**Kick-off: self-driving transfer cart with a powered roller deck, 10 t**

Heavy-machinery plants ask us for a battery cart that links their fixed roller lines without rails in the floor. We expect to build 10 a year, each for a named plant.

**Job**
- Take a stiff steel pallet, 2,600 wide and up to 3,600 mm long, 10 t laden, from a line over either end of the cart. Carry it and hand it on.
- The lines' roller tops stand 632 mm above the floor and can be reset by 5 mm either way.
- Transfer at 9 m/min or more; travel at 15 m/min or more.
- Pallets can arrive skewed. Whatever guides them must take a 15 kN side push.
- The pallet must stay put during travel, emergency stops and towing.

**Site**
- Indoor concrete, up to 15 mm out of level under the cart, slopes up to 1 %.
- Aisles allow 3.5 m of width, parking bays 4.7 m of length, both over everything that sticks out.
- The cart must turn on the spot within a 6 m circle and move sideways to line up with a station.
- The plants' cranes limit the empty cart to 5.5 t.

**Duty**
- One 8-hour shift on a charge: four transfers an hour, each with 40 m of travel including the return.
- Charging takes place in the hall, without a ventilated room.

**Safety and service**
- People walk in the same aisles. Work to ISO 3691-4, and protect the whole outline.
- A dead cart must be towable with its load aboard.
- The energy store must come out without a crane or a pit.

**Cost**
- Works cost no more than EUR 60,000 a cart. At this volume there is no money for dedicated tooling, and every extra drive must earn its place.

Please come back with a layout, the sizing and an honest list of weak spots.

# The design

**1. The worst load comes at the dock**

The pallet weighs 98.1 kN. In travel it lies on several rows. As it comes aboard, I estimate that the end row carries 49 to 65 kN. If the station lies too low, that row can carry all 98.1 kN. Rollers, bearings and casters are checked for that case. Empty, the cart should weigh about 4.85 t, so 14.85 t moves.

**2. Split rollers keep the deck low**

- One 120 × 8 tube across 2.6 m would see 98.1 × 2.6 / 8 = 31.9 kNm, or 431 N/mm². S235 yields long before that.
- Half-width tubes with bearings near the centre line see 49 × 1.265 / 8 = 7.8 kNm, or 105 N/mm². I choose these.
- There are eight rows at 533.4 mm. Seven have two halves; row six has two driven ends and an idler between them.
- Each roller is a sawn tube welded over two turned discs to a 50 mm C45 shaft, in UCP210 blocks. Shims under the blocks bring the tops to 632 mm, within 0.3 mm of one plane.

**3. One gearmotor for both sides**

Two gearmotors would need a second driver and could skew the pallet. The cost aim rules them out. One 2.2 kW brake motor with a 56:1 double-ended gearbox drives a line shaft to each side.

- Speed: 1,500 / 56 × π × 0.12 = 10.1 m/min.
- Torque: 14 × 56 × 0.94 = 737 Nm, or 12 kN at the roller surface. Rolling a pallet at an assumed 3 % takes 2.9 kN. In a jam, 12 kN could push the cart off its dock against its wheel brakes, so the driver holds the motor to 480 Nm at the gearbox's output, or 8 kN at the rollers.
- Each side has a clutch that slips at 450 Nm. Together they pass 15 kN. Wheel brakes that used the full grip would ask more: with both drive wheels 15 mm up, a hard stop would pull 15.4 kN. So these brakes are set to 10 Nm at the motors, which makes 2 × 10 × 80 / 0.91 / 0.15 = 11.7 kN, or about 12 kN in all. In an emergency stop the load then pulls (12 + 2.9) / 14.85 × 10 = 10.0 kN. The clutches hold that, if the steel pallet grips the rollers with a friction of 0.10.
- A jam puts 450 / 0.057 = 7.9 kN on a chain. 16B chain breaks at 60 kN.

A 48-link chain rises on each side to row six, and 56-link loops pass the motion on. A row pitch of 21 chain pitches lets the loops run at fixed centres, with their lower runs on rails. The rising chains are tightened by sliding the whole drive 24 mm in slots, which lengthens their centres by 13 mm, or 3 %.

**4. Guides that also cover the chains**

The 6 mm folded guides stand 2,710 mm apart and 68 mm above the rollers. Sheet alone would fold under a skewed pallet, so five 20 mm S355 braces a side rise from the main beam behind the lip. At 15 kN on its top edge, a brace sees about 230 N/mm². Midway between braces, the guide's top flange alone sees 15 × 1.067 / 4 = 4.0 kNm, or 190 N/mm². The lip hangs 3 mm clear of the braces, to leave room for bends, welds and paint.

**5. Two steered wheels and four casters**

Two fixed, differentially driven wheels would be cheaper, but cannot move the cart sideways. Four steered drives can, at twice the cost. Two steered drives on the centre line, 2,150 mm apart and turning ±100°, do it with four swivel casters carrying the load.

- Travel speed: 1,500 / 80 × π × 0.3 = 17.7 m/min.
- Rolling at an assumed 2 %, plus the 1 % slope, takes 4.4 kN. The wheels give 2 × 1,150 / 0.15 = 15.3 kN rated.
- Swinging all four casters round from rest, laden, may take another 10 kN. This is an estimate to be tested.
- Turning a standing wheel takes about 16.6 kN × 0.6 × 0.035 m = 350 Nm. The servo gives 2.39 × 300 × 0.85 = 610 Nm through an 18-tooth pinion on a 108-tooth slewing ring.

Each caster carries (145.7 − 28) / 4 = 29 kN on a level floor, against a 5 t rolling rating. With the whole pallet on the end row, the near ones take about 57 kN each, against 7.5 t standing. With the casters trailing inward, the far pair lifts only at about 157 kN on that row, or 116 kN with the drive wheels 15 mm up.

**6. Constant grip on a poor floor**

A rigidly mounted drive wheel would lose contact or lift the casters. Four springs press each unit down with 4 × 43 × 68 = 11.7 kN. With its own weight that makes about 14 kN, and 11.4 to 16.6 kN over 15 mm of unevenness. Travel is ±25 mm.

Four posts guide each unit. Posts fixed straight to a welded frame would bind, so all four stand in one machined plate that is never welded. It is bolted to the frame through shims and holes 4 mm oversize.

**7. A frame of box sections**

The main beams are 120 × 200 × 10 S355 box. A short, heavy pallet at mid-length gives each 49 × 3.6 / 4 = 44 kNm, or about 153 N/mm². Every roller row lies within 52 mm of the centre line of a cross beam or an end header. The end headers are only 100 mm deep, to clear the casters. With the whole pallet on the end row, a header alone would reach 24.5 × 0.93 = 22.8 kNm, or about 300 N/mm², still under S355's yield.

A 20 mm towing eye is welded to the middle of each end header and passes through the end plate, above the door and the battery cover. With the casters swinging round, towing may take 4.4 + 10 = 14.4 kN. A header alone would then see 14.4 × 2.36 / 4 = 8.5 kNm, or about 112 N/mm².

**8. People, power and cables**

- Two 270° laser scanners at opposite corners watch the outline and also steer the cart. One at each end would leave the flanks open.
- Nine contact edges stand round the foot, with gaps at the cabinet door and the chain housings. They cannot stop the cart from full speed, so where the scanner fields are cut back for docking it is held to 3 m/min.
- A 48 V, 330 Ah LiFePO4 pack gives off no gas in normal charging, unlike vented lead-acid, so it can charge in the hall without a ventilated room. It slides out 74 mm above the floor, behind a cover.
- Travel draws 2 × 60 + 2 × 19 + 5 = 163 A for 9 minutes an hour. With transfers and controls, a shift takes about 250 Ah.
- In tow, the brake release lifts only the traction brakes. The conveyor's brake stays on.
- Two ducts carry most of the cables to the cabinet. The drive units' motor and encoder leads rise through the slewing rings' bores and twist between two clamps.

**9. Making ten a year**

- Beams, bars, tubes and shafts: sawn from stock.
- Deck, skirts, ribs, braces and towing eyes: laser-cut. The deck is in three panels, each within a 3 × 1.5 m sheet.
- Guides, ducts, housings and cabinet: laser-cut and folded. Each guide is two 1,994 mm lengths, welded.
- Bearing pads: tapped after welding, through to relief holes in the deck.
- Slewing-ring seats: milled after welding.
- Sprockets and pinions: C45, with hardened teeth.
- Bought: gearmotors, clutches, bearings, chains, slewing rings, wheels, casters, battery and controls.
- Dedicated tooling: no piece needs a mould, die or pattern of its own. The sprung plates and spring seats have holes for a fixture, for which a plain drilled plate should do.

**10. Assembly and service**

1. Weld the frame, tap the pads, drill and tap the edge bars through the guides' holes, and paint.
2. Fit edges, lamps, scanners, sensors and casters.
3. Shim and bolt on the spring seats, screw in the posts and raise the drive units.
4. Raise the conveyor drive from below.
5. Slide in the battery and fit its cover.
6. Shim and bolt down the rollers, close the chains and tighten the rising ones.
7. Fit housings and guides.
8. Hang the cabinet and door, wire up with the battery cover off, refit it and test every stop.

**11. Check against the brief**

- 10 t: met if stations are set level with the empty cart or up to 2 mm higher. From a low station, an end bearing sees 24.5 kN against its static 23.2: missed by 6 %. Both end rows need UCP211 blocks (29 kN), with 55 mm shafts and lower pads. These housings reach 62 mm above the shaft, over the 60 mm of the rollers, so 5 mm must be milled off their tops. They also hold the shaft 6.3 mm higher, which leaves pads of 11.7 mm: too little thread in S235 for their M16 bolts. How to bolt them down has to be worked out.
- Roller height 632 mm: met, 495 + 18 + 2 + 57.2 + 60 = 632.2 mm.
- Speeds: met, 10.1 and 17.7 m/min against 9 and 15.
- Pallet size: met. 2,600 mm passes between guides 2,710 apart, and 3,600 lies within end rows 3,734 apart. 15 kN side push: met at the braces, with 230 N/mm² in S355. Between them the S235 guide sees 190 for a push at its top edge; a push at the lip's lower edge makes 15 × 0.048 = 0.72 kNm, which the 6 mm sheet bears only if it spreads over 0.5 m. Gussets between flange and lip have to be worked out, then tested.
- Load held: to be tested. A hard stop pulls 10.0 kN, under the clutches' 15, but it takes a friction of 0.10 between pallet and rollers, and there is no end stop. One beyond the end rollers would let even a 3.6 m pallet slide 0.1 m first, so the weaker wheel brakes do its work. The conveyor's brake must hold the same pull, 10.0 × 60 / 56 = 10.7 Nm at its motor; its torque has yet to be specified.
- Floor and slope: drive-wheel load met. Starting against turned casters may ask 14.4 kN, but with both drive wheels 15 mm down the grip is only 2 × 11.4 × 0.6 = 13.7 kN. Stiffer springs, or starts that first follow the casters, have to be worked out and tested. A twisted floor is to be tested too: if the frame did not give, two casters would carry (145.7 − 2 × 11.4) / 2 = 61 kN each, over their rolling rating of 49. They need 7 t at travel speed in the same 385 mm of height, or the rollers leave 632 mm; a maker has yet to confirm such a caster.
- Size: met, about 3.15 × 4.22 m over scanner hoods and aerial, against 3.5 × 4.7.
- Turning: the 5.2 m circle fits, and ±100° of steering allows turning on the spot and sideways travel. Turning on the spot laden is to be tested: the casters stand 1.98 m from the centre and the drive wheels 1.075 m, so swinging the casters round may ask 10 × 1.98 / 1.075 = 18 kN, over the 17 kN of grip. So the steering starts each such turn along the casters and curves from there, in the 0.4 m that a 6 m circle leaves all round. This can be tried on the first cart.
- Mass: met as drawn, about 4.85 t against the cranes' 5.5, to be weighed.
- Shift: about 250 of 330 Ah, to be tested.
- ISO 3691-4: missed. The scanners look out about 395 mm above the floor, so they see over a person lying there, and the contact edges cannot stop the cart from full speed. The scanner hoods stand 56 mm outside the side edges, and the door and chain housings have no edge, so those places rely on the scanners. The scanners must look out below 200 mm, to catch a lying body, and edges must cover the door and housings and reach past the hoods. This alters the corners, and the lamps and whatever sits low on the door must move clear of the scanners' view and the new edge.
- Towing: missed with a flat battery. There is a towing eye at each end, but the brake release needs 24 V from the pack, and the hand releases sit under the cart. It needs an outside socket for a portable 24 V battery to feed the brake release and its controls, and a way to set the drive wheels straight from outside, as their steering stays locked. How to reach them, 1.4 m in from the skirts and under the beams, has to be worked out. So has the way of the socket's lead, as the cable entries in the cabinet's sides and the sockets of its fuse block are all taken.
- Battery removal: met, given a low trolley for the 150 kg pack.
- Cost: not costed. One conveyor motor, passive casters and stock sections serve it. The changes above add to it. Before release, bought parts and shop hours must be priced and added up against the EUR 60,000.

One more trade-off: the loop chains cannot be tightened, and must be replaced when worn.

The model below does not yet have the larger end blocks, the stiffer guide lip, the stronger casters, the low scanners with their wider ring of edges, or the socket and the wheel setting for towing. All of these hold up its release.

design.py (build123d, millimetres) builds the pieces and their assembly, and ends with product, the parts list, where each made piece names the folder of its shop programs. Its other words: bodies: what moves as one, the first standing still; joins: how the copies of a body hold; joints: a tree, each at 0 in the pose drawn; stops: copies that meet at the end of a range; couples: gears, screws, belts and cables; rolls: how it runs on the floor; springs: their two ends; cables: drawn only; order: each copy with the way it comes from, and how far; show: about six seconds of the product at work; along: threaded on before the wire is fixed; planet: wheels on a carrier; in_place: wound, tied or threaded where it sits; carries: the load of its use; yearly: how many are made in a year; spec: the ratings, loads, sizes and flows of such a product; drives: what moves each axis; tools: tool points with their payload; unit: two parts of one bought reducer or screw. Part 1 of 4:

FILE: design.py
"""Roller-deck transfer cart (AGV) for 10 t. x runs along the rollers, y along the guides; the control end is at -y."""

import math

from build123d import *


SIDES = (-1, 1)

# Body
LENGTH, WIDTH, HEIGHT = 4000, 3000, 700
DECK_TOP, PLATE_T, THICK_T, HEAVY_T = 495, 10, 20, 25
UNDER = DECK_TOP - PLATE_T
DECK_X, DECK_SEAM = 1488, 740  # three panels, the size of the laser's table
END_X, END_Y = 1465, 1990
INNER_Y = END_Y - PLATE_T
SKIRT_X, SKIRT_T, SKIRT_FOOT = 1440, 6, 115
INNER_X = SKIRT_X - SKIRT_T
SKIRT_SEAM = 612  # behind the chain housing
RECESS_Y, RECESS_Z = 1790, 309
BAR_W, BAR_H = 12, 25

# Welded frame of EN 10219 box sections (width, height, wall, corner radius)
MAIN_BOX, CROSS_BOX, HEADER_BOX = (120, 200, 10, 20), (100, 200, 6, 12), (100, 100, 8, 16)
MAIN_OUT = 1300
MAIN_IN = MAIN_OUT - MAIN_BOX[0]
BEAM_FOOT, HEADER_FOOT = UNDER - MAIN_BOX[1], UNDER - HEADER_BOX[1]
BAY, DRIVE_BAY, VENT_D, VENT_IN = 410, 520, 8, 100
BAY_PITCH = BAY + CROSS_BOX[0]
DRIVE_Y = 1.5 * BAY_PITCH + (DRIVE_BAY + CROSS_BOX[0]) / 2
END_BAY_Y = DRIVE_Y + DRIVE_BAY / 2 + CROSS_BOX[0] + BAY / 2
HEADER_Y = END_BAY_Y + BAY_PITCH / 2
CROSS_Y = sorted(s * y for s in SIDES for y in (BAY_PITCH / 2, 1.5 * BAY_PITCH, END_BAY_Y - BAY_PITCH / 2))
RIB_Y, RIB_FOOT, RIB_TOE = [s * y for s in SIDES for y in (RECESS_Y - SKIRT_T / 2, 950, 200)], 170, 20
TAB_PLAY = 0.4

# Roller chain ISO 606 16B-1 and its sprockets
PITCH, CHAIN_ROLLER, CHAIN_INNER, CHAIN_PLATE, LINK_H, CHAIN_PIN, CHAIN_W = 25.4, 15.88, 17.02, 3.6, 21, 8.3, 36.1
TEETH, TIP_D, TOOTH_W, SEAT_R, FLANK_R, SEAT_ANGLE = 14, 125, 16, 8, 36, 124
PITCH_R = PITCH / 2 / math.sin(math.pi / TEETH)
HUB_D, SINGLE_HUB, TOOTH_RELIEF = 80, 26, (10, 2)
ROW_GAP = 43  # a connecting link's clip, 5.4 at most, passes between two chains
DOUBLE_W, SINGLE_W = ROW_GAP + TOOTH_W, SINGLE_HUB + TOOTH_W
CHAIN_X = [1381 + k * ROW_GAP for k in range(3)]
LOOP_PITCHES, RISER_PITCHES = 21, 17
RAIL_L, RAIL_W, RAIL_RAMP = 400, 12, 60  # the rollers of each loop's lower run ride on it
RAIL_RUN = RAIL_W * math.tan(math.radians(RAIL_RAMP))

# Rollers on through shafts in UCP210 pillow blocks; keys to DIN 6885 A (width, height, depth in the shaft, depth in the hub)
ROW_PITCH = LOOP_PITCHES * PITCH
ROW_Y = [(k - 3.5) * ROW_PITCH for k in range(8)]
LOOP_Y = [y + ROW_PITCH / 2 for y in ROW_Y[:-1]]
DRIVEN_Y = ROW_Y[5]
ROLLER_D, ROLLER_WALL, SHAFT_D = 120, 8, 50
BLOCK_L, BLOCK_W, BLOCK_H, BLOCK_FOOT, BLOCK_BOLTS, BLOCK_RING, BLOCK_RING_W = 206, 60, 57.2, 22, 159, 112, 34
INSERT_D, INSERT_LONG, INSERT_SHORT, INSERT_SCREW, NIPPLE_D, NIPPLE_ANGLE = 62.5, 32.6, 19, 25, 6.5, 52
PAD_L, PAD_W, PAD_T = 210, 65, 18
SHIM_T = 2  # thinner and thicker ones bring all rollers within 0.3 of one plane
PAD_HOLES = [(s * BLOCK_BOLTS / 2, 0) for s in SIDES]
PAD_RELIEF_D = 18  # holes in the deck under each pad, where drill and tap run out
AXIS_Z = DECK_TOP + PAD_T + SHIM_T + BLOCK_H
BLOCK_X, BLOCK_GAP, PAIR_HALF = 1300, 36, 35
TUBE_OUT, TUBE_IN = BLOCK_X - BLOCK_GAP, PAIR_HALF + BLOCK_GAP
LONG_TUBE, SHORT_TUBE = TUBE_OUT - TUBE_IN, (2 * TUBE_OUT - 4 * TUBE_IN) / 3
DISC_D, DISC_T, DISC_SUNK, DISC_BORE, DISC_HUB = 103.8, 25, 6, 50.05, 60  # turned to suit the bore of each batch of tube
DISC_L = DISC_T + DISC_SUNK + BLOCK_GAP - INSERT_LONG
DOUBLE_AT, SINGLE_AT = CHAIN_X[0] - TOOTH_W / 2 - TUBE_OUT, CHAIN_X[2] + TOOTH_W / 2 - SINGLE_W - TUBE_OUT
IDLE_END, DRIVE_END, LONG_END = BLOCK_GAP + INSERT_SHORT + 2, DOUBLE_AT + DOUBLE_W + 2, SINGLE_AT + SINGLE_W + 8
KEY, PINION_KEY = (14, 9, 5.5, 3.8), (6, 6, 3.5, 2.8)
LONG_KEY, TWIN_KEY, PINION_KEY_L, KEY_END = 50, 100, 28, 5
DRIVE_KEYS = [(DOUBLE_AT + DOUBLE_W / 2, LONG_KEY)]
TWIN_KEYS = [(LONG_END - KEY_END - TWIN_KEY / 2, TWIN_KEY)]

# Conveyor drive: a gearmotor under the deck, and a slip clutch and a line shaft to each side
LINE_Z = BEAM_FOOT - THICK_T - BLOCK_H
RISER_ANGLE = math.degrees(math.acos((AXIS_Z - LINE_Z) / (RISER_PITCHES * PITCH)))
RISER_SLOPE = math.tan(math.radians(RISER_ANGLE))
LINE_Y = DRIVEN_Y - (AXIS_Z - LINE_Z) * RISER_SLOPE
OUTPUT_HALF, OUTPUT_KEY, CONVEYOR_RATIO = 225, 187, 56
CLUTCH_D, CLUTCH_FROM, CLUTCH_TO, CLUTCH_SCREWS = 170, 150, 310, (168, 295)
LINE_FROM, LINE_TO, LINE_BLOCK_X = OUTPUT_HALF + 10, TUBE_OUT + LONG_END, 1380
LINE_KEYS = [(LINE_FROM + 15 + LONG_KEY / 2, LONG_KEY), (LINE_TO - KEY_END - LONG_KEY / 2, LONG_KEY)]
GEARBOX_W, GEARBOX_NOSE, GEARBOX_R, GEARBOX_FOOT, GEARBOX_TOP, MOTOR_DROP = 180, 150, 95, 16, 140, 15
GEARBOX_BARS = [(s * 125, (GEARBOX_R - GEARBOX_NOSE) / 2) for s in SIDES]
GEARBOX_HOLES = [(x, y + along) for x, y in GEARBOX_BARS for along, _ in PAD_HOLES]
MOTOR_PLATE_W = 320
MOTOR_D, MOTOR_L, BRAKE_D, BRAKE_L, TACHO_D, TACHO_L, ROTOR_SHAFT = 165, 185, 140, 45, 60, 30, 30
MOTOR_SOCKETS = [(18, 110, 150), (-18, 110, 150)]

# Take-up: gearmotor and line shafts slide in slots. Toward -y this takes up 3 % of wear in the rising chains;
# toward +y it shortens their centres by 5.3, so that they close on a frame and shims that stand 4 high
TAKE_UP, LET_OUT, SLOT_W, NUT_BAR_L, NUT_BAR_W = 24, 10, 20, 200, 40
LUG_W, LUG_H, LUG_Y, JACK_L = 40, 25, BLOCK_L / 2 + LET_OUT + 5, 80
HUB_ROOM = HUB_D / 2 + 5
SHAFT_SLOT, CHAIN_SLOT = (LINE_Y - TAKE_UP - HUB_ROOM, LINE_Y + LET_OUT + HUB_ROOM), (SKIRT_X, 645, 855)

# Side guides, which cover the chains, and the housings of the rising chains
GUIDE_W, GUIDE_T, GUIDE_R, GUIDE_LIP = 145, 6, 11, 48
GUIDE_H, GUIDE_X = HEIGHT - DECK_TOP, WIDTH / 2
GUIDE_L = LENGTH / 2 - GUIDE_T  # two lengths that the press brake takes, welded and dressed
BRACE_IN, BRACE_OUT, BRACE_FOOT, BRACE_TOP = 1336, 1398, 385, 680  # behind the lip, wherever the inner chain leaves room
GUIDE_PLAY = 3  # between lip and braces, for bends, welds and paint; the guide springs that far under a pallet's push
BRACE_Y, BRACE_FACE = [30 - END_Y, *LOOP_Y[1::2], END_Y - 30], GUIDE_X - GUIDE_W + GUIDE_T + GUIDE_PLAY
STRIP_H, STRIP_T, STRIP_FOOT, GUIDE_SCREW_Z = 40, 5, 468, DECK_TOP - BAR_H / 2
GUIDE_SCREW_Y = [(k - 3.5) * 558 for k in range(8)]
TAP_ROOM = (12, 20)  # notches in the deck's edge: the edge bar is drilled and tapped on the frame, through the guide's own holes
HOUSING_W, HOUSING_T, HOUSING_FOOT, HOUSING_TOP, HOUSING_SHIFT = 228, 3, 100, 464, -20
HOUSING_DEEP, HOUSING_Z = WIDTH / 2 - SKIRT_X - 1, (HOUSING_FOOT + HOUSING_TOP) / 2
HOUSING_L = (HOUSING_TOP - HOUSING_FOOT) / math.cos(math.radians(RISER_ANGLE))
HOUSING_Y = LINE_Y + (HOUSING_Z - LINE_Z) * RISER_SLOPE + HOUSING_SHIFT
CLEAT_L, CLEAT_W, CLEAT_T, CLEAT_HOLE = 390, 45, 8, 30
CLEAT_HOLES = [(s * 175, CLEAT_HOLE - CLEAT_W / 2) for s in SIDES]

CASTER_X, CASTER_Y, CASTER_D, CASTER_W, CASTER_CROWN, CASTER_GAP, TRAIL = 965, 1730, 300, 90, 4, 10, 70
CASTER_BASE, CASTER_BASE_T, CASTER_RACE, CASTER_PLATE_W = (380, 256), 16, 220, 2 * (MAIN_IN - CASTER_X)
CASTER_HOLES = [(s * 160, t * 90) for s in SIDES for t in SIDES]
CASTER_PLATE_HOLES = [(x, y + CASTER_Y - END_BAY_Y) for x, y in CASTER_HOLES]

# Steered drive units
WHEEL_D, WHEEL_W, RIM_D, WEB_X, WEB_T, TRACTION_RATIO = 300, 125, 250, -40, 18, 80
CHEEK_X, CHEEK_W, CHEEK_R, CHEEK_BORE, GEAR_FLANGE_T = 70, 270, 115, 160, 15
GUSSET_L, GUSSET_H, GUSSET_Y, TAB_W, TAB_H, TAB_Y = 100, 210, 120, 30, 12, 115  # the gussets run down past the axle, beside the cheek's bore
TURN_Z, RING_H, RING_BORE, RING_SPIGOT, RING_PILOT, RACE_D, RING_FACE_D = 334, 45, 120, 250, 150, 230, 310
FACED, TURN_SEAT_D, SPRUNG_SEAT_D = 2, RACE_D + 4, RING_FACE_D + 4  # both seats of the slewing ring are milled after welding
RING_Z = TURN_Z + THICK_T - FACED
SPRUNG_Z = RING_Z + RING_H - FACED
SPRUNG_TOP = SPRUNG_Z + HEAVY_T
MODULE, RING_TEETH, PINION_TEETH, BACKLASH, STEER_RATIO = 3, 108, 18, 0.2, 50
MESH_R = MODULE * (RING_TEETH + PINION_TEETH) / 2
PINION_W, PINION_BORE, PINION_Z, SERVO_PILOT, SERVO_FLANGE_T = 32, 22, RING_Z + 4, 70, 12
PINION_TOP, SERVO_SOCKET = PINION_Z - TURN_Z + PINION_W, (-60, 0, -200)
ENCODER_ANGLE, ENCODER_PILOT, ENCODER_SHAFT, ENCODER_REACH, ENCODER_SOCKET = 130, 36, 10, 30, (0, 45, -35)  # clamping flange 58, shaft 10 x 20
ENCODER_GEAR_W, ENCODER_HUB_D, ENCODER_HUB_L, GEAR_SCREW_Z, GEAR_SCREW_ANGLE = 12, 26, 18, 13, 240
STEER_RANGE, STOP_R, STOP_D, STOP_HOLE, STOP_L, STOP_ANGLE, LIMIT_ANGLE, LIMIT_L = 100, 230, 16, 15.97, 55, 111, 104, 45
LIMIT_Z = TURN_Z + STOP_L + 2
TURN_OUTLINE = [(254, -30, 20), (254, 30, 20), (200, 150, 30), (-110, 205, 40), (-175, 150, 40), (-250, 50, 40), (-250, -50, 40), (-90, -150, 40), (200, -150, 30)]

# Each post guides its sleeve in two PTFE-lined bushes far apart, so that the wheel's pull does not jam it
CUP_X, CUP_Y, CUP_RIM, NOTCH_X, NOTCH_W, TRAVEL = 400, 160, 90, 200, 120, 25
CUP_AT = [(s * CUP_X, t * CUP_Y) for s in SIDES for t in SIDES]
SPRUNG_L, SPRUNG_W = 2 * (CUP_X + CUP_RIM), 2 * (CUP_Y + CUP_RIM)
FIXTURE_HOLES = [(s * x, t * 200) for s in SIDES for t in SIDES for x in (160, 280)]

# All four posts stand in one milled seat, which is bolted by its ears to pads under the deck. Its wide holes take up the pads' places,
# and each ear is shimmed to 0.05 before it is drawn tight, so that the welded frame does not twist it
SEAT_PAD_L, SEAT_PAD_W, SEAT_PAD_T, SEAT_SHIM_W, SEAT_BOLT_D, SEAT_BOLT_L, SEAT_HOLE = 200, 60, 15, 40, 12, 30, 16
SEAT_PAD_Y, SEAT_PAD_HOLES = (DRIVE_BAY - SEAT_PAD_W) / 2, [(s * 80, 0) for s in SIDES]
SEAT_PADS_AT = [(s * CUP_X, t * SEAT_PAD_Y) for t in SIDES for s in SIDES]
SEAT_L, SEAT_W, SEAT_T, SEAT_SUNK, SEAT_WINDOW = 2 * CUP_X + SEAT_PAD_L, DRIVE_BAY - 20, 30, 3, (650, 290)
SEAT_EAR_Y, SEAT_EAR_T = SEAT_PAD_Y - SEAT_PAD_W / 2 - 8, 16
SEAT_Z = UNDER - SEAT_PAD_T - SHIM_T - SEAT_EAR_T
SEAT_FIXTURE_HOLES = [(s * x, t * y) for s in SIDES for t in SIDES for x, y in ((280, 168), (475, 90))]
SPRING_D, SPRING_WIRE, SPRING_COILS, SPRING_FREE, SPRING_FITTED = 112, 13, 7, 248, 180
CUP_D, CUP_WALL, FLOOR_H, FLOOR_LIP, FLOOR_D, FLOOR_SPIGOT = 130, 6, 50, 10, 124, 117.6
FLOOR_Z = SEAT_Z - SPRING_FITTED - FLOOR_H
CUP_H = SEAT_Z - TRAVEL - FLOOR_Z - FLOOR_LIP
SLEEVE_Z, SLEEVE_L, SLEEVE_D, SLEEVE_BORE, SLEEVE_SEAT, SLEEVE_PRESS, SLEEVE_NECK = 107, 305, 76, 52, 70, 70.07, 69
BUSH_D, BUSH_BORE, BUSH_L, WIPER_D, WIPER_L = 55, 50, 40, 58, 5
POST_D = 49.8  # the play takes up what the places of four posts differ by
POST_SEAT_D, POST_FLANGE_D, POST_FLANGE_T, POST_FLATS, POST_THREAD, POST_PITCH, POST_THREAD_L, POST_TAP = 75, 74.94, 14, 70, 24, 2, 26, 32
POST_L = SEAT_Z + SEAT_SUNK - SLEEVE_Z + TRAVEL
STOP_WASHER_D, STOP_WASHER_T = 75, 8
CLAMP_H, CLAMP_EAR, CLAMP_TAP, CLAMP_HOLES = 20, 6, 12, [(s * 44, 0) for s in SIDES]
LOWER_CLAMP_Y, ARCH_Z = 130, 468
LOWER_CLAMP_HOLES = [(x, s * LOWER_CLAMP_Y) for s in SIDES for x, _ in CLAMP_HOLES]

# The battery pack, which slides out of its tray at the far end, its cover, and the cable ducts
BATTERY_L, BATTERY_W, BATTERY_H, BATTERY_Y, BATTERY_FOOT, BATTERY_FOOT_T = 860, 400, 290, 1700, 40, 6
BATTERY_HOLES = [(s * 390, (BATTERY_W + BATTERY_FOOT) / 2) for s in SIDES]
PLUG_X, PLUG_W, PLUG_H, PLUG_DEEP, PLUG_LEADS = 300, 110, 60, 80, 62
TRAY_T, TRAY_R, TRAY_Z, TRAY_LIP, TRAY_END = 4, 6, 70, 50, HEADER_Y + HEADER_BOX[0] / 2
TRAY_L, TRAY_FROM = BATTERY_L + 2 * (TRAY_R + TRAY_T), BATTERY_Y - BATTERY_W / 2 - TRAY_R - TRAY_T
WELD_NUT_HOLE = 15  # takes the 14.8 pilot of a DIN 929 M12 weld nut
COVER_W, COVER_TOP, COVER_T = 980, 420, SKIRT_T
COVER_HOLES = [(s * 470, z) for s in SIDES for z in (200, 403)] + [(0, 403)]
DUCT_X, DUCT_W, DUCT_H, DUCT_FRONT, WINDOW = 570, 120, 45, -1690, (100, 200)
WINDOW_PITCH = DRIVE_Y / 3
DUCT_L, DUCT_Z = 5 * WINDOW_PITCH, BEAM_FOOT - DUCT_H
LANE_PITCH, LANE_Z, LANES = 22, DUCT_Z + 23, [(-46, 19), (-22, 19), (2, 19), (22, 8), (36, 8), (50, 8)]  # (place across the duct, size)

# Cabinet and door; heights are above the floor
SHEET_T = 2
DOOR_W, DOOR_FOOT, DOOR_TOP, DOOR_DEEP, DOOR_Y = 1300, 57, 382, 18, -2025
DOOR_Z = (DOOR_FOOT + DOOR_TOP) / 2
CABINET_X, CABINET_FOOT, CABINET_TOP, CABINET_FRONT, CABINET_BACK, CABINET_LIP = 638, 68, HEADER_FOOT - PLATE_T, -2019, -1705, 11
ROOF_SEAM, GASKET_T, GASKET_W = CABINET_BACK - 20, 6, 14
HANGER_X, HANGER_W, HANGER_L, HANGER_Y, HANGER_HOLES = 500, 50, 240, -1857, [(-105, 0), (105, 0)]
HINGE_X, HINGE_Y, HINGE_L, HINGE_D, HINGE_LUG, HINGE_PIN, HINGE_SCREW = 662, -2018, 120, 16, 20, 10, 45
HINGE_OFF, HINGE_HOLES = -END_Y - HINGE_Y, [(HINGE_X, DOOR_Z + s * HINGE_SCREW) for s in SIDES]
SCREEN_AT, SCREEN_SIZE, SCREEN_CUT, SCREEN_GLASS = (265, 215), (274, 193), (240, 160), (206, 124)
SCREEN_HOLES = [(s * 128, t * 88) for s in SIDES for t in SIDES]
BUTTON_X, BUTTON_Z, PANEL_HOLE = (-345, -245, -145), (265, 157), 22.5  # IEC 60947-5-1 mounting hole
BUZZER_AT, STOP_AT, PILOT_AT, PENDANT_AT, *SELECTORS_AT = [(x, z) for z in BUTTON_Z for x in BUTTON_X]
AERIAL_AT, STUB_AERIAL_AT, LOCK_AT, BARREL_L = (-606, 156), (-608, 245), (-606, 100), 40
PANEL_DEVICES = [BUZZER_AT, STOP_AT, PENDANT_AT, *SELECTORS_AT, AERIAL_AT]
CAM_T, CAM_W, CAM_REACH, CAM_SQUARE, CAM_LAND, CAM_RAMP = 3, 18, 28, 8, 0.8, 25
CAM_DEEP = CABINET_FRONT + SHEET_T - DOOR_Y
REAR_STOP_Z = 230

# Inside the cabinet: (width, height, depth, sockets across, sockets up) of each unit, and its place
PANEL_W, PANEL_H, PANEL_T, PANEL_OFF = 960, 280, 4, 14
PANEL_Y = CABINET_BACK - PANEL_OFF - PANEL_T
PANEL_HOLES = [(s * 468, DOOR_Z + t * 125) for s in SIDES for t in SIDES]
UNITS = {
    "Motor driver": ((80, 160, 110, 2, 3), [(230, 250), (320, 250), (410, 250)]),
    "Servo driver": ((45, 150, 100, 1, 5), [(-425, 250), (-370, 250)]),
    "Main breaker": ((80, 110, 70, 2, 3), [(140, 280)]),
    "Contactor": ((60, 75, 65, 1, 4), [(15, 140), (140, 140)]),
    "Precharge unit": ((45, 75, 60, 1, 3), [(78, 140)]),
    "Release relay": ((90, 36, 50, 3, 1), [(-395, 118)]),
    "Power block": ((220, 30, 45, 8, 1), [(330, 115)]),
    "Converter": ((70, 70, 90, 1, 3), [(-60, 140)]),
    "Fuse block": ((80, 70, 60, 3, 3), [(-145, 140)]),
    "Safety controller": ((90, 100, 100, 4, 5), [(47, 285)]),
    "PLC": ((120, 100, 75, 5, 4), [(-65, 285)]),
    "Wireless client": ((40, 100, 80, 1, 3), [(-155, 285)]),
    "Navigation computer": ((130, 100, 55, 3, 2), [(-260, 285)]),
}
EAR, EAR_T, SOCKET_H = 9, 4, 8
UNIT_HOLES = [(x, z + s * (size[1] / 2 + EAR)) for size, places in UNITS.values() for x, z in places for s in SIDES]
BOARD_L, BOARD_W, BOARD_R, BOARD_T, BOARD_AT, BOARD_OFF = 120, 80, 3, 1.6, (-260, 140), 12
BOARD_HOLES = [(s * 55, t * 35) for s in SIDES for t in SIDES]
BOARD_TERMINALS = {"supply": (-36, 30), "control": (-8, 30), "pilot": (32, 30), "lamps": (-36, -30), "buzzer": (-8, -30), "sensors": (26, -30)}
ENTRY_T, ENTRY_RIM, ENTRY_HOLE = 4, 8, 16
BACK_ENTRY, BACK_HOLES = (116, 46), [(x, s * LANE_PITCH / 2, d) for s in SIDES for x, d in LANES]
SIDE_ENTRY, SIDE_HOLES, SIDE_ENTRY_AT = (30, 130), [(0, k * 26, ENTRY_HOLE) for k in range(-2, 3)], (-1915, 220)
FAN_AT, FAN_FRAME, FAN_FRAME_T, FAN_CUT, FAN_DEEP, FILTER_DEEP = (-1795, 155), 150, 10, 125, 57, 14
FAN_HOLES = [(s * 68, t * 68) for s in SIDES for t in SIDES]

# Fittings on the body
GROMMET_D = 16
EDGE_H, EDGE_RUBBER, EDGE_HOLLOW, EDGE_Z, EDGE_LEAD, EDGE_SCREW = 36, 52, 38, 137, 90, 130
END_EDGE_DEEP, SIDE_EDGE_DEEP = 70, 80  # the side edges stand 20 proud of the guides, and trip before these touch
FRONT_EDGE, LONG_EDGE, SHORT_EDGE, REAR_EDGE, EDGE_END_X = 780, 2150, 1100, 950, 1450
FRONT_EDGE_X, REAR_EDGE_X, LONG_EDGE_Y, SHORT_EDGE_Y = EDGE_END_X - FRONT_EDGE / 2, EDGE_END_X - REAR_EDGE / 2, -900, 1425
LAMP_X, LAMP_Z, LAMP_BASE_T, LAMP_HOLES = 1258, 250, 6, [(0, -62), (0, 62)]
SOCKET_AT, SOCKET_D, SOCKET_DEEP, SOCKET_HOLES = (752, 268), 50, 28, [(0, -38), (0, 38)]
SENSOR_X, SENSOR_Y, SENSOR_D, SENSOR_L, SENSOR_TOP, SENSOR_NUT_H, SENSOR_LEAD = 660, -2000, 30, 82, 625, 5, (70, -1963)
BRACKET_W, BRACKET_T, BRACKET_H, BRACKET_REACH = 66, 6, 102, 48
SHELF_OUTLINE = [(MAIN_OUT, RECESS_Y), (SKIRT_X + PLATE_T, RECESS_Y), (1500, 1940, 40), (1500, 2000, 30), (1465, 2035, 30), (1400, 2035, 40), (MAIN_OUT, END_Y)]
SHELF_TOP, HOOD_AT, SHELF_LEAD = RECESS_Z + SKIRT_T, (1460, 1986), 140
HOOD_W, HOOD_T, HOOD_H, HOOD_ROOF, HOOD_FOOT, HOOD_LIP = 104, 3, 124, 112, 60, (30, 18)
SCANNER_W, SCAN_AXIS, SCANNER_PLUG = 84, 46, 16  # the hood's wall is no wider than the scanner, and hides 85 of the 90 degrees behind its field
HOOD_HOLES, SCANNER_HOLES, SCANNER_LEAD_Z = [(-38, s * 32) for s in SIDES], [(s * 28, 30) for s in SIDES], 36
EYE_X, EYE_Y, EYE_BAR, EYE_W, EYE_L = 865, 1625, 22, 110, 125
EYE_RIB_L, EYE_RIB_H = 400, 60
TOW_W, TOW_L, TOW_Z, TOW_HOLE = 100, 100, 445, 26  # the towing eyes end 15 behind the faces of the end edges

ON_BASE = (Align.CENTER, Align.CENTER, Align.MIN)
CUT = Mode.SUBTRACT
X, Y, Z = Vector(1, 0, 0), Vector(0, 1, 0), Vector(0, 0, 1)


def polar(radius, angle):
    return radius * math.cos(math.radians(angle)), radius * math.sin(math.radians(angle))


def circle_of(count, d, start=0, centre=(0, 0)):
    return [(centre[0] + x, centre[1] + y) for x, y in (polar(d / 2, start + 360 * k / count) for k in range(count))]


def shifted(points, by):
    return [(x + by[0], y + by[1]) for x, y in points]


def edge_screws(length):
    span = length - 2 * EDGE_SCREW
    gaps = math.ceil(span / 720)
    return [(span * (k / gaps - 0.5), 0) for k in range(gaps + 1)]


def edge_leads(length):
    return [(s * (length / 2 - EDGE_LEAD), 0) for s in SIDES]


# Hole patterns of the drive units and of the fittings
CHEEK_HOLES, WHEEL_HOLES = circle_of(6, 190), circle_of(8, 115)
INNER_RING_HOLES, OUTER_RING_HOLES = circle_of(8, 186, 22.5), circle_of(8, 284, 22.5)
SERVO_AT, ENCODER_AT = (-MESH_R, 0), polar(MESH_R, ENCODER_ANGLE)
SERVO_HOLES, ENCODER_HOLES = circle_of(4, 108), circle_of(3, 48, 60)
ENCODER_PLATE_HOLES = circle_of(3, 48, 60 + ENCODER_ANGLE - 180, ENCODER_AT)
STOPS_AT, LIMITS_AT = [polar(STOP_R, s * STOP_ANGLE) for s in SIDES], [polar(STOP_R, s * LIMIT_ANGLE) for s in SIDES]
LAMP_SCREWS = [hole for s in SIDES for hole in shifted(LAMP_HOLES, (s * LAMP_X, LAMP_Z))]
SHELF_HOLES = [tuple(Vector(*HOOD_AT) + Vector(*hole).rotate(Axis.Z, 45))[:2] for hole in HOOD_HOLES]
SENSOR_LEADS_AT = [(s * (SENSOR_X + SENSOR_LEAD[0]), SENSOR_LEAD[1]) for s in SIDES]
SHELF_LEADS_AT = shifted([polar(-SHELF_LEAD, 45 + s * 6) for s in SIDES], HOOD_AT)
TRAY_HOLES = shifted(BATTERY_HOLES, (0, BATTERY_Y))
SEAT_BOLTS_AT = [hole for pad in SEAT_PADS_AT for hole in shifted(SEAT_PAD_HOLES, pad)]
SEAT_CLAMP_HOLES = [(s * CUP_X, y) for s in SIDES for y, _ in CLAMP_HOLES]

# Half sections (radius, height) of the turned pieces, with their lead-in chamfers
DISC_SECTION = [(DISC_BORE / 2 + 1, 0), (DISC_D / 2 - 1, 0), (DISC_D / 2, 1), (DISC_D / 2, DISC_T - 1), (DISC_D / 2 - 1, DISC_T), (DISC_HUB / 2, DISC_T),
                (DISC_HUB / 2, DISC_L), (DISC_BORE / 2 + 1, DISC_L), (DISC_BORE / 2, DISC_L - 1), (DISC_BORE / 2, 1)]
FLOOR_SECTION = [(SLEEVE_SEAT / 2 + 1, 0), (FLOOR_D / 2 - 1, 0), (FLOOR_D / 2, 1), (FLOOR_D / 2, FLOOR_LIP), (FLOOR_SPIGOT / 2, FLOOR_LIP), (FLOOR_SPIGOT / 2, FLOOR_H - 1),
                 (FLOOR_SPIGOT / 2 - 1, FLOOR_H), (SLEEVE_SEAT / 2, FLOOR_H), (SLEEVE_SEAT / 2, 1)]
SLEEVE_SHOULDER = FLOOR_Z - SLEEVE_Z
SLEEVE_OUTSIDE = [(SLEEVE_D / 2 - 1, 0), (SLEEVE_D / 2, 1), (SLEEVE_D / 2, SLEEVE_SHOULDER), (SLEEVE_PRESS / 2, SLEEVE_SHOULDER), (SLEEVE_PRESS / 2, SLEEVE_SHOULDER + FLOOR_H),
                  (SLEEVE_NECK / 2, SLEEVE_SHOULDER + FLOOR_H + 3), (SLEEVE_NECK / 2, SLEEVE_L - 1), (SLEEVE_NECK / 2 - 1, SLEEVE_L)]
SLEEVE_FOOT = [(WIPER_D / 2 + 0.5, 0), (WIPER_D / 2, 0.5), (WIPER_D / 2, WIPER_L), (BUSH_D / 2 + 0.5, WIPER_L), (BUSH_D / 2, WIPER_L + 1),
               (BUSH_D / 2, WIPER_L + BUSH_L), (SLEEVE_BORE / 2, WIPER_L + BUSH_L)]
SLEEVE_HEAD = [(r, SLEEVE_L - z) for r, z in SLEEVE_FOOT]
RELIEF_D, RELIEF_W = 21, 3
POST_SECTION = [(0, -POST_L), (POST_D / 2 - 2, -POST_L), (POST_D / 2, 2 - POST_L), (POST_D / 2, -POST_FLANGE_T - 2), (POST_D / 2 + 2, -POST_FLANGE_T),
                (POST_FLANGE_D / 2, -POST_FLANGE_T), (POST_FLANGE_D / 2, -0.5), (POST_FLANGE_D / 2 - 0.5, 0), (RELIEF_D / 2, 0), (RELIEF_D / 2, RELIEF_W), (POST_THREAD / 2, RELIEF_W),
                (POST_THREAD / 2, POST_THREAD_L - 1.5), (POST_THREAD / 2 - 1.5, POST_THREAD_L), (0, POST_THREAD_L)]
PINION_TIP = MODULE * (PINION_TEETH + 2)


def tooth_row(z):
    high, wide = TOOTH_RELIEF
    return [(TIP_D / 2 - high, z), (TIP_D / 2, z + wide), (TIP_D / 2, z + TOOTH_W - wide), (TIP_D / 2 - high, z + TOOTH_W)]


def bore_side(d, length):
    return [(d / 2 + 0.5, length), (d / 2, length - 0.5), (d / 2, 0.5), (d / 2 + 0.5, 0)]


DOUBLE_SECTION = [*tooth_row(0), (HUB_D / 2, TOOTH_W), (HUB_D / 2, ROW_GAP), *tooth_row(ROW_GAP), *bore_side(SHAFT_D, DOUBLE_W)]
SINGLE_SECTION = [(HUB_D / 2 - 1, 0), (HUB_D / 2, 1), (HUB_D / 2, SINGLE_HUB), *tooth_row(SINGLE_HUB), *bore_side(SHAFT_D, SINGLE_W)]
PINION_SECTION = [(PINION_TIP / 2 - 1, 0), (PINION_TIP / 2, 1), (PINION_TIP / 2, PINION_W - 1), (PINION_TIP / 2 - 1, PINION_W), *bore_side(PINION_BORE, PINION_W)]
ENCODER_GEAR_SECTION = [(ENCODER_HUB_D / 2, 0), (ENCODER_HUB_D / 2, ENCODER_HUB_L), (PINION_TIP / 2, ENCODER_HUB_L), (PINION_TIP / 2, ENCODER_HUB_L + ENCODER_GEAR_W),
                        *bore_side(ENCODER_SHAFT, ENCODER_HUB_L + ENCODER_GEAR_W)]


# Sketches and features that several pieces share

def outline(points, plane=Plane.XY):
    """A polygon; a third number rounds that corner."""
    with BuildSketch(plane) as sketch:
        with BuildLine():
            Polyline(*[p[:2] for p in points], close=True)
        make_face()
        for x, y, radius in (p for p in points if len(p) > 2):
            fillet(sketch.vertices().sort_by_distance((x, y, 0))[0], radius)
    return sketch.sketch


def rounded(width, height, radius, plane=Plane.XY, at=((0, 0),)):
    with BuildSketch(plane) as sketch:
        with Locations(*at):
            RectangleRounded(width, height, radius) if radius else Rectangle(width, height)
    return sketch.sketch


def folded(points, t, radius, plane):
    """The section of a sheet with square bends: points run along one face, the metal lies to their left."""
    ways = [(Vector(*b) - Vector(*a)).normalized() for a, b in zip(points, points[1:])]
    near, far = [], []
    for p, a, b in zip(points, ways[:1] + ways, ways + ways[-1:]):
        q = Vector(*p) + Z.cross(a + b) * (t / (1 + a.dot(b)))
        radii = {1: (radius + t, radius), -1: (radius, radius + t), 0: ()}[round(a.cross(b).Z)]
        near.append((*p, *radii[:1]))
        far.append((q.X, q.Y, *radii[1:]))
    return outline(near + far[::-1], plane)


def raised(sketch, height, mode=Mode.ADD, way=Z):
    extrude(sketch, height, dir=way, mode=mode)


def turned(points, mode=Mode.ADD):
    revolve(outline(points, Plane.XZ), Axis.Z, mode=mode)


def block(x0, x1, y0, y1, z0, z1, mode=Mode.ADD):
    with Locations(((x0 + x1) / 2, (y0 + y1) / 2, (z0 + z1) / 2)):
        Box(abs(x1 - x0), abs(y1 - y0), abs(z1 - z0), mode=mode)


def boss(d, z0, z1, at=((0, 0),), plane=Plane.XY, mode=Mode.ADD):
    with Locations(*[plane.location * Pos(x, y, z0) for x, y in at]):
        Cylinder(d / 2, z1 - z0, align=ON_BASE, mode=mode)


def holes(d, z0, z1, at=((0, 0),), plane=Plane.XY):
    boss(d, z0, z1, at, plane, CUT)


def take_up_slots(t, at):
    """at: where the bolts stand with new chains on a true frame."""
    with BuildSketch() as slots:
        with Locations(*shifted(at, (0, (LET_OUT - TAKE_UP) / 2))):
            SlotCenterToCenter(LET_OUT + TAKE_UP, SLOT_W, rotation=90)
    raised(slots.sketch, t, CUT)


def hexagon(flats, z):
    with BuildSketch(Plane.XY.offset(z)) as sketch:
        RegularPolygon(flats / 2, 6, major_radius=False)
    return sketch.sketch


def keyseat(d, key, middle, length):
    """A round-ended seat on the +x side of a shaft along z."""
    with BuildSketch(Plane((d / 2 - key[2], 0, middle), x_dir=Z, z_dir=X)) as seat:
        SlotOverall(length, key[0])
    raised(seat.sketch, key[1], CUT, X)


def keyway(d, key, z0, z1):
    block(0, d / 2 + key[3], -key[0] / 2, key[0] / 2, z0, z1, CUT)


def sprocket_gap():
    """Half of the ISO 606 tooth gap on +x: the end of the roller's seat, the centre of the flank's arc, and the corner of the tip."""
    out = Vector(*polar(1, 180 - SEAT_ANGLE / 2))
    seat, centre = X * PITCH_R + out * SEAT_R, X * PITCH_R + out * (SEAT_R + FLANK_R)
    spread = math.acos((TIP_D ** 2 / 4 + centre.length ** 2 - FLANK_R ** 2) / (TIP_D * centre.length))
    return seat, centre, Vector(*polar(TIP_D / 2, math.degrees(math.atan2(centre.Y, centre.X) - spread)))


def sprocket_gaps():
    seat, _, tip = sprocket_gap()
    with BuildSketch() as gap:
        with BuildLine():
            ThreePointArc((seat.X, -seat.Y), (PITCH_R - SEAT_R, 0), seat)
            RadiusArc(seat, tip, -FLANK_R)
            RadiusArc((seat.X, -seat.Y), (tip.X, -tip.Y), FLANK_R)
            Polyline(tip, (tip.X + 5, tip.Y), (tip.X + 5, -tip.Y), (tip.X, -tip.Y))
        make_face()
    with BuildSketch() as gaps:
        with PolarLocations(0, TEETH):
            add(gap.sketch)
    return gaps.sketch


def spur_gear(teeth, z, phase=0):
    """Involute teeth of 20 degrees, the first one at phase."""
    pitch = MODULE * teeth / 2
    base, root, tip = pitch * math.cos(math.radians(20)), pitch - 1.25 * MODULE, pitch + MODULE + 0.5
    foot = max(base, pitch - 0.8 * MODULE)

    def half_gap(r):
        roll = math.acos(min(base / r, 1))
        return math.degrees((math.pi * MODULE + 2 * BACKLASH) / (4 * pitch) - math.tan(math.radians(20)) + math.radians(20) + math.tan(roll) - roll)

    with BuildSketch() as gap:
        with BuildLine():
            for s in SIDES:
                ThreePointArc(*[polar(r, s * half_gap(r)) for r in (foot, (foot + tip) / 2, tip)])
                ThreePointArc(polar(foot, s * half_gap(foot)), polar(root + 0.2 * MODULE, s * 0.8 * half_gap(foot)), polar(root, s * 0.2 * half_gap(foot)))
            Line(*[polar(root, s * 0.2 * half_gap(foot)) for s in SIDES])
            Line(*[polar(tip, s * half_gap(tip)) for s in SIDES])
        make_face()
    with BuildSketch(Plane.XY.offset(z)) as gear:
        Circle(tip - 0.5)
        with PolarLocations(0, teeth, phase + 180 / teeth):
            add(gap.sketch, mode=CUT)
    return gear.sketch


# Frame

def beam_vents(length):
    return [(s * (length / 2 - VENT_IN), 0) for s in SIDES]


def box_beam(section, length):
    width, height, wall, radius = section
    with BuildPart() as beam:
        extrude(rounded(width, height, radius, Plane.YZ), length / 2, both=True)
        extrude(rounded(width - 2 * wall, height - 2 * wall, radius - wall, Plane.YZ), length / 2, both=True, mode=CUT)
        holes(VENT_D, -height / 2, 0, beam_vents(length))
    return beam.part


def make_main_beam():
    return box_beam(MAIN_BOX, 2 * INNER_Y)


def make_cross_beam():
    return box_beam(CROSS_BOX, 2 * MAIN_IN)


def make_centre_beam():
    return box_beam(CROSS_BOX, BAY)


def make_header_beam():
    return box_beam(HEADER_BOX, 2 * MAIN_IN)


def make_header_tie():
    return box_beam(HEADER_BOX, BAY)


def drilled_flat(length, width, t, d, at):
    with BuildPart() as flat:
        raised(rounded(length, width, 0), t)
        holes(d, 0, t, at)
    return flat.part


def make_pad():
    return drilled_flat(PAD_L, PAD_W, PAD_T, 16, PAD_HOLES)


def make_shim():
    return drilled_flat(BLOCK_L, BLOCK_W, SHIM_T, 18, PAD_HOLES)


def make_nut_bar():
    return drilled_flat(NUT_BAR_L, NUT_BAR_W, PAD_T, 16, PAD_HOLES)


def make_caster_plate():
    return drilled_flat(CASTER_PLATE_W, BAY, HEAVY_T, 16, CASTER_PLATE_HOLES)


def make_motor_plate():
    with BuildPart() as plate:
        raised(rounded(MOTOR_PLATE_W, BAY, 0), THICK_T)
        take_up_slots(THICK_T, shifted(GEARBOX_HOLES, (0, LINE_Y - BAY_PITCH)))
    return plate.part


def make_line_shelf():
    """From under the main beam to the skirt; it carries the line shaft's block close to its sprocket."""
    half = LUG_Y + THICK_T
    with BuildPart() as shelf:
        block(MAIN_IN + MAIN_BOX[3], INNER_X, -half, half, 0, THICK_T)
        take_up_slots(THICK_T, [(LINE_BLOCK_X, y) for y, _ in PAD_HOLES])
    return shelf.part


JACK_HOLE = [(0, (LUG_H - BLOCK_FOOT) / 2)]


def make_jack_lug():
    return drilled_flat(LUG_W, LUG_H, THICK_T, 12, JACK_HOLE)


def make_chain_rail():
    half = RAIL_L / 2
    with BuildPart() as rail:
        extrude(outline([(-half, 0), (half, 0), (half - RAIL_RUN, RAIL_W), (RAIL_RUN - half, RAIL_W)], Plane.XZ), RAIL_W / 2, both=True)
    return rail.part


BAR_HOLES = [(y, 0) for y in GUIDE_SCREW_Y]
STRIP_HOLES = [(y, GUIDE_SCREW_Z - STRIP_FOOT - STRIP_H / 2) for y in GUIDE_SCREW_Y]


def make_spring_seat():
    """The posts' flanges are centred and squared by the four recesses. The window clears the cables and the ring's screws, the waist the limit switches."""
    with BuildPart() as seat:
        raised(rounded(SEAT_L, SEAT_W, 10), SEAT_T)
        raised(rounded(*SEAT_WINDOW, 30), SEAT_T, CUT)
        raised(rounded(SEAT_L - 2 * SEAT_PAD_L, SEAT_W - 2 * SEAT_EAR_Y, 20, at=[(0, s * SEAT_W / 2) for s in SIDES]), SEAT_T, CUT)
        for s in SIDES:
            block(-SEAT_L / 2, SEAT_L / 2, s * SEAT_EAR_Y, s * SEAT_W / 2, SEAT_EAR_T, SEAT_T, CUT)
        for d, depth, at in ((POST_SEAT_D, SEAT_SUNK, CUP_AT), (POST_THREAD, SEAT_T, CUP_AT), (SEAT_HOLE, SEAT_T, SEAT_BOLTS_AT), (6.6, SEAT_T, SEAT_FIXTURE_HOLES),
                             (6, CLAMP_TAP, SEAT_CLAMP_HOLES), (5, CLAMP_TAP + 4, SEAT_CLAMP_HOLES)):
            holes(d, 0, depth, at)
    return seat.part


def make_seat_pad():
    return drilled_flat(SEAT_PAD_L, SEAT_PAD_W, SEAT_PAD_T, SEAT_BOLT_D, SEAT_PAD_HOLES)


def make_seat_shim():
    return drilled_flat(SEAT_PAD_L, SEAT_SHIM_W, SHIM_T, SEAT_HOLE, SEAT_PAD_HOLES)


def make_edge_bar():
    return drilled_flat(2 * END_Y, BAR_H, BAR_W, 10, BAR_HOLES)


def make_cleat():
    return drilled_flat(CLEAT_L, CLEAT_W, CLEAT_T, 8, CLEAT_HOLES)


def make_hanger():
    return drilled_flat(HANGER_L, HANGER_W, PLATE_T, 8, HANGER_HOLES)


def make_eye_rib():
    """Welded under the deck, it takes a lifting eye's pull to the cross beams."""
    with BuildPart() as rib:
        raised(rounded(EYE_RIB_L, THICK_T, 0), EYE_RIB_H)
    return rib.part


def make_towing_eye():
    """Welded to the outer face of a header beam, where y is 0."""
    half = TOW_W / 2
    with BuildPart() as eye:
        raised(outline([(-half, 0), (half, 0), (half, TOW_L, 30), (-half, TOW_L, 30)]), THICK_T)
        holes(TOW_HOLE, 0, THICK_T, [(0, TOW_L - 28)])
    return eye.part


def deck_panel(y0, y1, leads=()):
    x, slot_from, slot_to = CHAIN_SLOT
    with BuildPart() as panel:
        block(-DECK_X, DECK_X, y0, y1, 0, PLATE_T)
        for s in SIDES:
            block(s * x, s * DECK_X, slot_from, slot_to, 0, PLATE_T, CUT)
        braces = [(s * (BRACE_IN + BRACE_OUT) / 2, y) for s in SIDES for y in BRACE_Y if y0 < y < y1]
        raised(rounded(BRACE_OUT - BRACE_IN + TAB_PLAY, THICK_T + TAB_PLAY, 0, at=braces), PLATE_T, CUT)
        screws = [(s * DECK_X, y) for s in SIDES for y in GUIDE_SCREW_Y if y0 < y < y1]
        raised(rounded(2 * TAP_ROOM[0], TAP_ROOM[1], 5, at=screws), PLATE_T, CUT)
        holes(PAD_RELIEF_D, 0, PLATE_T, [bolt for bolt in BLOCK_BOLTS_AT if y0 < bolt[1] < y1])
        if leads:
            holes(GROMMET_D, 0, PLATE_T, leads)
    return panel.part


def make_front_deck():
    return deck_panel(-END_Y, -DECK_SEAM, SENSOR_LEADS_AT)


def make_middle_deck():
    return deck_panel(-DECK_SEAM, DECK_SEAM)


def make_rear_deck():
    return deck_panel(DECK_SEAM, END_Y, [(x, -y) for x, y in SENSOR_LEADS_AT])


def edge_holes(length, middle, t):
    holes(6.6, 0, t, shifted(edge_screws(length), (middle, EDGE_Z)))
    holes(GROMMET_D, 0, t, shifted(edge_leads(length), (middle, EDGE_Z)))


def end_plate():
    """Seen from outside, with the scanner's recess at the left."""
    raised(outline([(-END_X, SKIRT_FOOT, 10), (END_X, SKIRT_FOOT, 10), (END_X, UNDER), (-MAIN_OUT, UNDER), (-MAIN_OUT, RECESS_Z), (-END_X, RECESS_Z)]), PLATE_T)
    holes(GROMMET_D, 0, PLATE_T, [(s * LAMP_X, LAMP_Z) for s in SIDES])
    holes(4, 0, PLATE_T, LAMP_SCREWS)
    raised(rounded(TOW_W + 4, THICK_T + 4, 4, at=[(0, TOW_Z + THICK_T / 2)]), PLATE_T, CUT)


def make_front_plate():
    with BuildPart() as plate:
        end_plate()
        raised(rounded(2 * CABINET_X + 8, 2 * HEADER_FOOT, 5), PLATE_T, CUT)
        for s in SIDES:
            edge_holes(FRONT_EDGE, s * FRONT_EDGE_X, PLATE_T)
        holes(SOCKET_D + 1, 0, PLATE_T, [SOCKET_AT])
        holes(6.6, 0, PLATE_T, shifted(SOCKET_HOLES, SOCKET_AT))
        holes(9, 0, PLATE_T, HINGE_HOLES)
    return plate.part


def make_rear_plate():
    with BuildPart() as plate:
        end_plate()
        raised(rounded(TRAY_L + 10, 2 * HEADER_FOOT, 5), PLATE_T, CUT)
        for s in SIDES:
            edge_holes(REAR_EDGE, s * REAR_EDGE_X, PLATE_T)
        holes(8, 0, PLATE_T, COVER_HOLES)
    return plate.part


def skirt(end, recess):
    """x runs along the cart; end is -1 for the part toward the control end, where the line shaft's slot is open below."""
    with BuildPart() as plate:
        block(end * INNER_Y, SKIRT_SEAM, SKIRT_FOOT, UNDER, 0, SKIRT_T)
        if recess:
            block(end * INNER_Y, end * RECESS_Y, RECESS_Z, UNDER, 0, SKIRT_T, CUT)
        block(*SHAFT_SLOT, SKIRT_FOOT if end < 0 else LINE_Z - HUB_ROOM, LINE_Z + HUB_ROOM, 0, SKIRT_T, CUT)
        edge_holes(*((LONG_EDGE, LONG_EDGE_Y) if end < 0 else (SHORT_EDGE, SHORT_EDGE_Y)), SKIRT_T)
    return plate.part


def make_left_front_skirt():
    return skirt(-1, True)


def make_right_front_skirt():
    return skirt(-1, False)


def make_left_rear_skirt():
    return skirt(1, False)


def make_right_rear_skirt():
    return skirt(1, True)


def make_skirt_rib():
    with BuildPart() as rib:
        raised(outline([(MAIN_OUT, UNDER), (MAIN_OUT, BEAM_FOOT), (INNER_X - RIB_TOE, RIB_FOOT), (INNER_X, RIB_FOOT), (INNER_X, UNDER)]), SKIRT_T)
    return rib.part

def make_scanner_shelf():
    with BuildPart() as shelf:
        raised(outline(SHELF_OUTLINE), SKIRT_T)
        holes(5, 0, SKIRT_T, SHELF_HOLES)
        holes(GROMMET_D, 0, SKIRT_T, SHELF_LEADS_AT)
    return shelf.part


def make_sensor_bracket():
    """The origin is on the deck, under the sensor."""
    half = BRACKET_W / 2
    with BuildPart() as bracket:
        extrude(folded([(BRACKET_REACH, 0), (BRACKET_REACH, BRACKET_H), (0, BRACKET_H)], BRACKET_T, BRACKET_T, Plane.YZ), half, both=True)
        boss(BRACKET_W, BRACKET_H - BRACKET_T, BRACKET_H)
        holes(SENSOR_D + 0.5, 0, BRACKET_H)
    return bracket.part


def make_cable_duct():
    half = DUCT_W / 2
    with BuildPart() as duct:
        extrude(folded([(-half, DUCT_H), (-half, 0), (half, 0), (half, DUCT_H)], SHEET_T, SHEET_T, Plane.XZ), DUCT_L / 2, both=True)
        raised(rounded(*WINDOW, 12, at=[(0, k * WINDOW_PITCH) for k in range(-2, 3)]), SHEET_T, CUT)
    return duct.part


# Guides and chain housings

def make_guide_cover():
    """The origin is the foot of the outer face, at mid-length."""
    with BuildPart() as cover:
        extrude(folded([(0, 0), (0, GUIDE_H), (-GUIDE_W, GUIDE_H), (-GUIDE_W, GUIDE_H - GUIDE_LIP)], GUIDE_T, GUIDE_R, Plane.XZ), GUIDE_L / 2, both=True)
    return cover.part


def make_guide_cap():
    half, radius = GUIDE_W / 2, GUIDE_R + GUIDE_T
    with BuildPart() as cap:
        raised(outline([(-half, 0), (half, 0), (half, GUIDE_H, radius), (-half, GUIDE_H, radius)]), GUIDE_T)
    return cap.part


def make_guide_brace():
    waist = AXIS_Z + ROLLER_D / 2
    with BuildPart() as brace:
        raised(outline([(MAIN_OUT, UNDER), (MAIN_OUT, BRACE_FOOT), (MAIN_OUT + RIB_TOE, BRACE_FOOT), (BRACE_OUT, UNDER - RIB_TOE), (BRACE_OUT, BRACE_TOP, 5),
                        (BRACE_FACE, BRACE_TOP, 5), (BRACE_FACE, waist), (BRACE_IN, DECK_TOP), (BRACE_IN, UNDER)]), THICK_T)
    return brace.part


def make_lap_strip():
    return drilled_flat(LENGTH, STRIP_H, STRIP_T, 11, STRIP_HOLES)


def housing_flange(hand, side):
    """How far the middle of a flange lies up the slope from the middle of the face."""
    return -hand * side * (HOUSING_W / 2 - 2 * HOUSING_T) * RISER_SLOPE


def chain_housing(hand):
    """x runs up the slope, the outer face is z = 0."""
    half, flat = HOUSING_W / 2, HOUSING_W / 2 - 2 * HOUSING_T
    lower = [(housing_flange(hand, s) - HOUSING_L / 2, s * y) for s, y in ((-1, half), (-1, flat), (1, flat), (1, half))]
    with BuildPart() as housing:
        extrude(folded([(half, -HOUSING_DEEP), (half, 0), (-half, 0), (-half, -HOUSING_DEEP)], HOUSING_T, HOUSING_T, Plane.YZ), HOUSING_L, both=True)
        raised(outline(lower + shifted(lower, (HOUSING_L, 0))[::-1]), HOUSING_DEEP, Mode.INTERSECT, -Z)
        for s in SIDES:
            wall = Plane.XZ.offset(-s * (half - HOUSING_T / 2))
            holes(9, -HOUSING_T, HOUSING_T, [(housing_flange(hand, s) + x, SKIRT_X + CLEAT_HOLE - WIDTH / 2) for x, _ in CLEAT_HOLES], wall)
    return housing.part


def make_right_housing():
    return chain_housing(1)


def make_left_housing():
    return chain_housing(-1)


# Rollers and their drive

def roller_tube(length):
    with BuildPart() as tube:
        boss(ROLLER_D, -length / 2, length / 2)
        holes(ROLLER_D - 2 * ROLLER_WALL, -length / 2, length / 2)
    return tube.part


def make_long_tube():
    return roller_tube(LONG_TUBE)


def make_short_tube():
    return roller_tube(SHORT_TUBE)


def revolved(section):
    with BuildPart() as piece:
        turned(section)
    return piece.part


DISC_VENT = (0, 40)


def make_end_disc():
    """Welded to the shaft on its inner side; its hub is the bearing's shoulder."""
    with BuildPart() as disc:
        turned(DISC_SECTION)
        holes(5, 0, DISC_T, [DISC_VENT])
    return disc.part


def bright_shaft(start, end, keys=()):
    """Drawn bar, h9. In a roller, z = 0 is the outer end of the tube."""
    with BuildPart() as shaft:
        boss(SHAFT_D, start, end)
        for middle, length in keys:
            keyseat(SHAFT_D, KEY, middle, length)
    return shaft.part


def make_roller_shaft():
    return bright_shaft(-LONG_TUBE - IDLE_END, DRIVE_END, DRIVE_KEYS)


def make_driven_shaft():
    return bright_shaft(-SHORT_TUBE - IDLE_END, LONG_END, TWIN_KEYS)


def make_idler_shaft():
    return bright_shaft(-SHORT_TUBE - IDLE_END, IDLE_END)


def make_line_shaft():
    return bright_shaft(LINE_FROM, LINE_TO, LINE_KEYS)


def sprocket(section, width, screw_at):
    with BuildPart() as wheel:
        turned(section)
        raised(sprocket_gaps(), width, CUT)
        keyway(SHAFT_D, KEY, 0, width)
        holes(10, 0, HUB_D / 2, [(0, screw_at)], Plane.XZ)
    return wheel.part


def make_double_sprocket():
    return sprocket(DOUBLE_SECTION, DOUBLE_W, DOUBLE_W / 2)


def make_single_sprocket():
    return sprocket(SINGLE_SECTION, SINGLE_W, SINGLE_HUB / 2)


def parallel_key(key, length):
    with BuildPart() as piece:
        with BuildSketch(Plane(x_dir=Z, z_dir=X, origin=(0, 0, 0))):
            SlotOverall(length, key[0])
        extrude(amount=key[1])
    return piece.part


def make_long_key():
    return parallel_key(KEY, LONG_KEY)


def make_twin_key():
    return parallel_key(KEY, TWIN_KEY)


def roller_chain(pitches, first):
    """A closed chain round two sprockets, at the origin and on +x; first is the angle of the first pin that lies on the far one."""
    far = [Vector(*polar(PITCH_R, first + 360 * k / TEETH)) + X * pitches * PITCH for k in range(TEETH // 2 + 1)]
    half = far + [far[-1] - X * k * PITCH for k in range(1, pitches)]
    pins = half + [X * pitches * PITCH - p for p in half]
    links = [Location((a + b) / 2, math.degrees(math.atan2((b - a).Y, (b - a).X))) for a, b in zip(pins, pins[1:] + pins[:1])]
    with BuildSketch() as plate:
        with GridLocations(PITCH, 0, 2, 1):
            Circle(LINK_H / 2)
        Rectangle(PITCH, 0.7 * LINK_H)
    inner, outer, at = CHAIN_INNER / 2, CHAIN_INNER / 2 + CHAIN_PLATE + 0.4, [(p.X, p.Y) for p in pins]
    with BuildPart() as chain:
        boss(CHAIN_ROLLER, -inner, inner, at)
        boss(CHAIN_PIN, -CHAIN_W / 2, CHAIN_W / 2, at)
        for start, z in ((0, inner), (1, outer)):
            with BuildSketch(Plane.XY.offset(z), Plane.XY.offset(-z - CHAIN_PLATE)) as plates:
                with Locations(*links[start::2]):
                    add(plate.sketch)
            extrude(plates.sketch, CHAIN_PLATE, dir=Z)
    return chain.part


def make_loop_chain():
    return roller_chain(LOOP_PITCHES, -90)


def make_riser_chain():
    return roller_chain(RISER_PITCHES, RISER_ANGLE - 5 * 360 / TEETH)
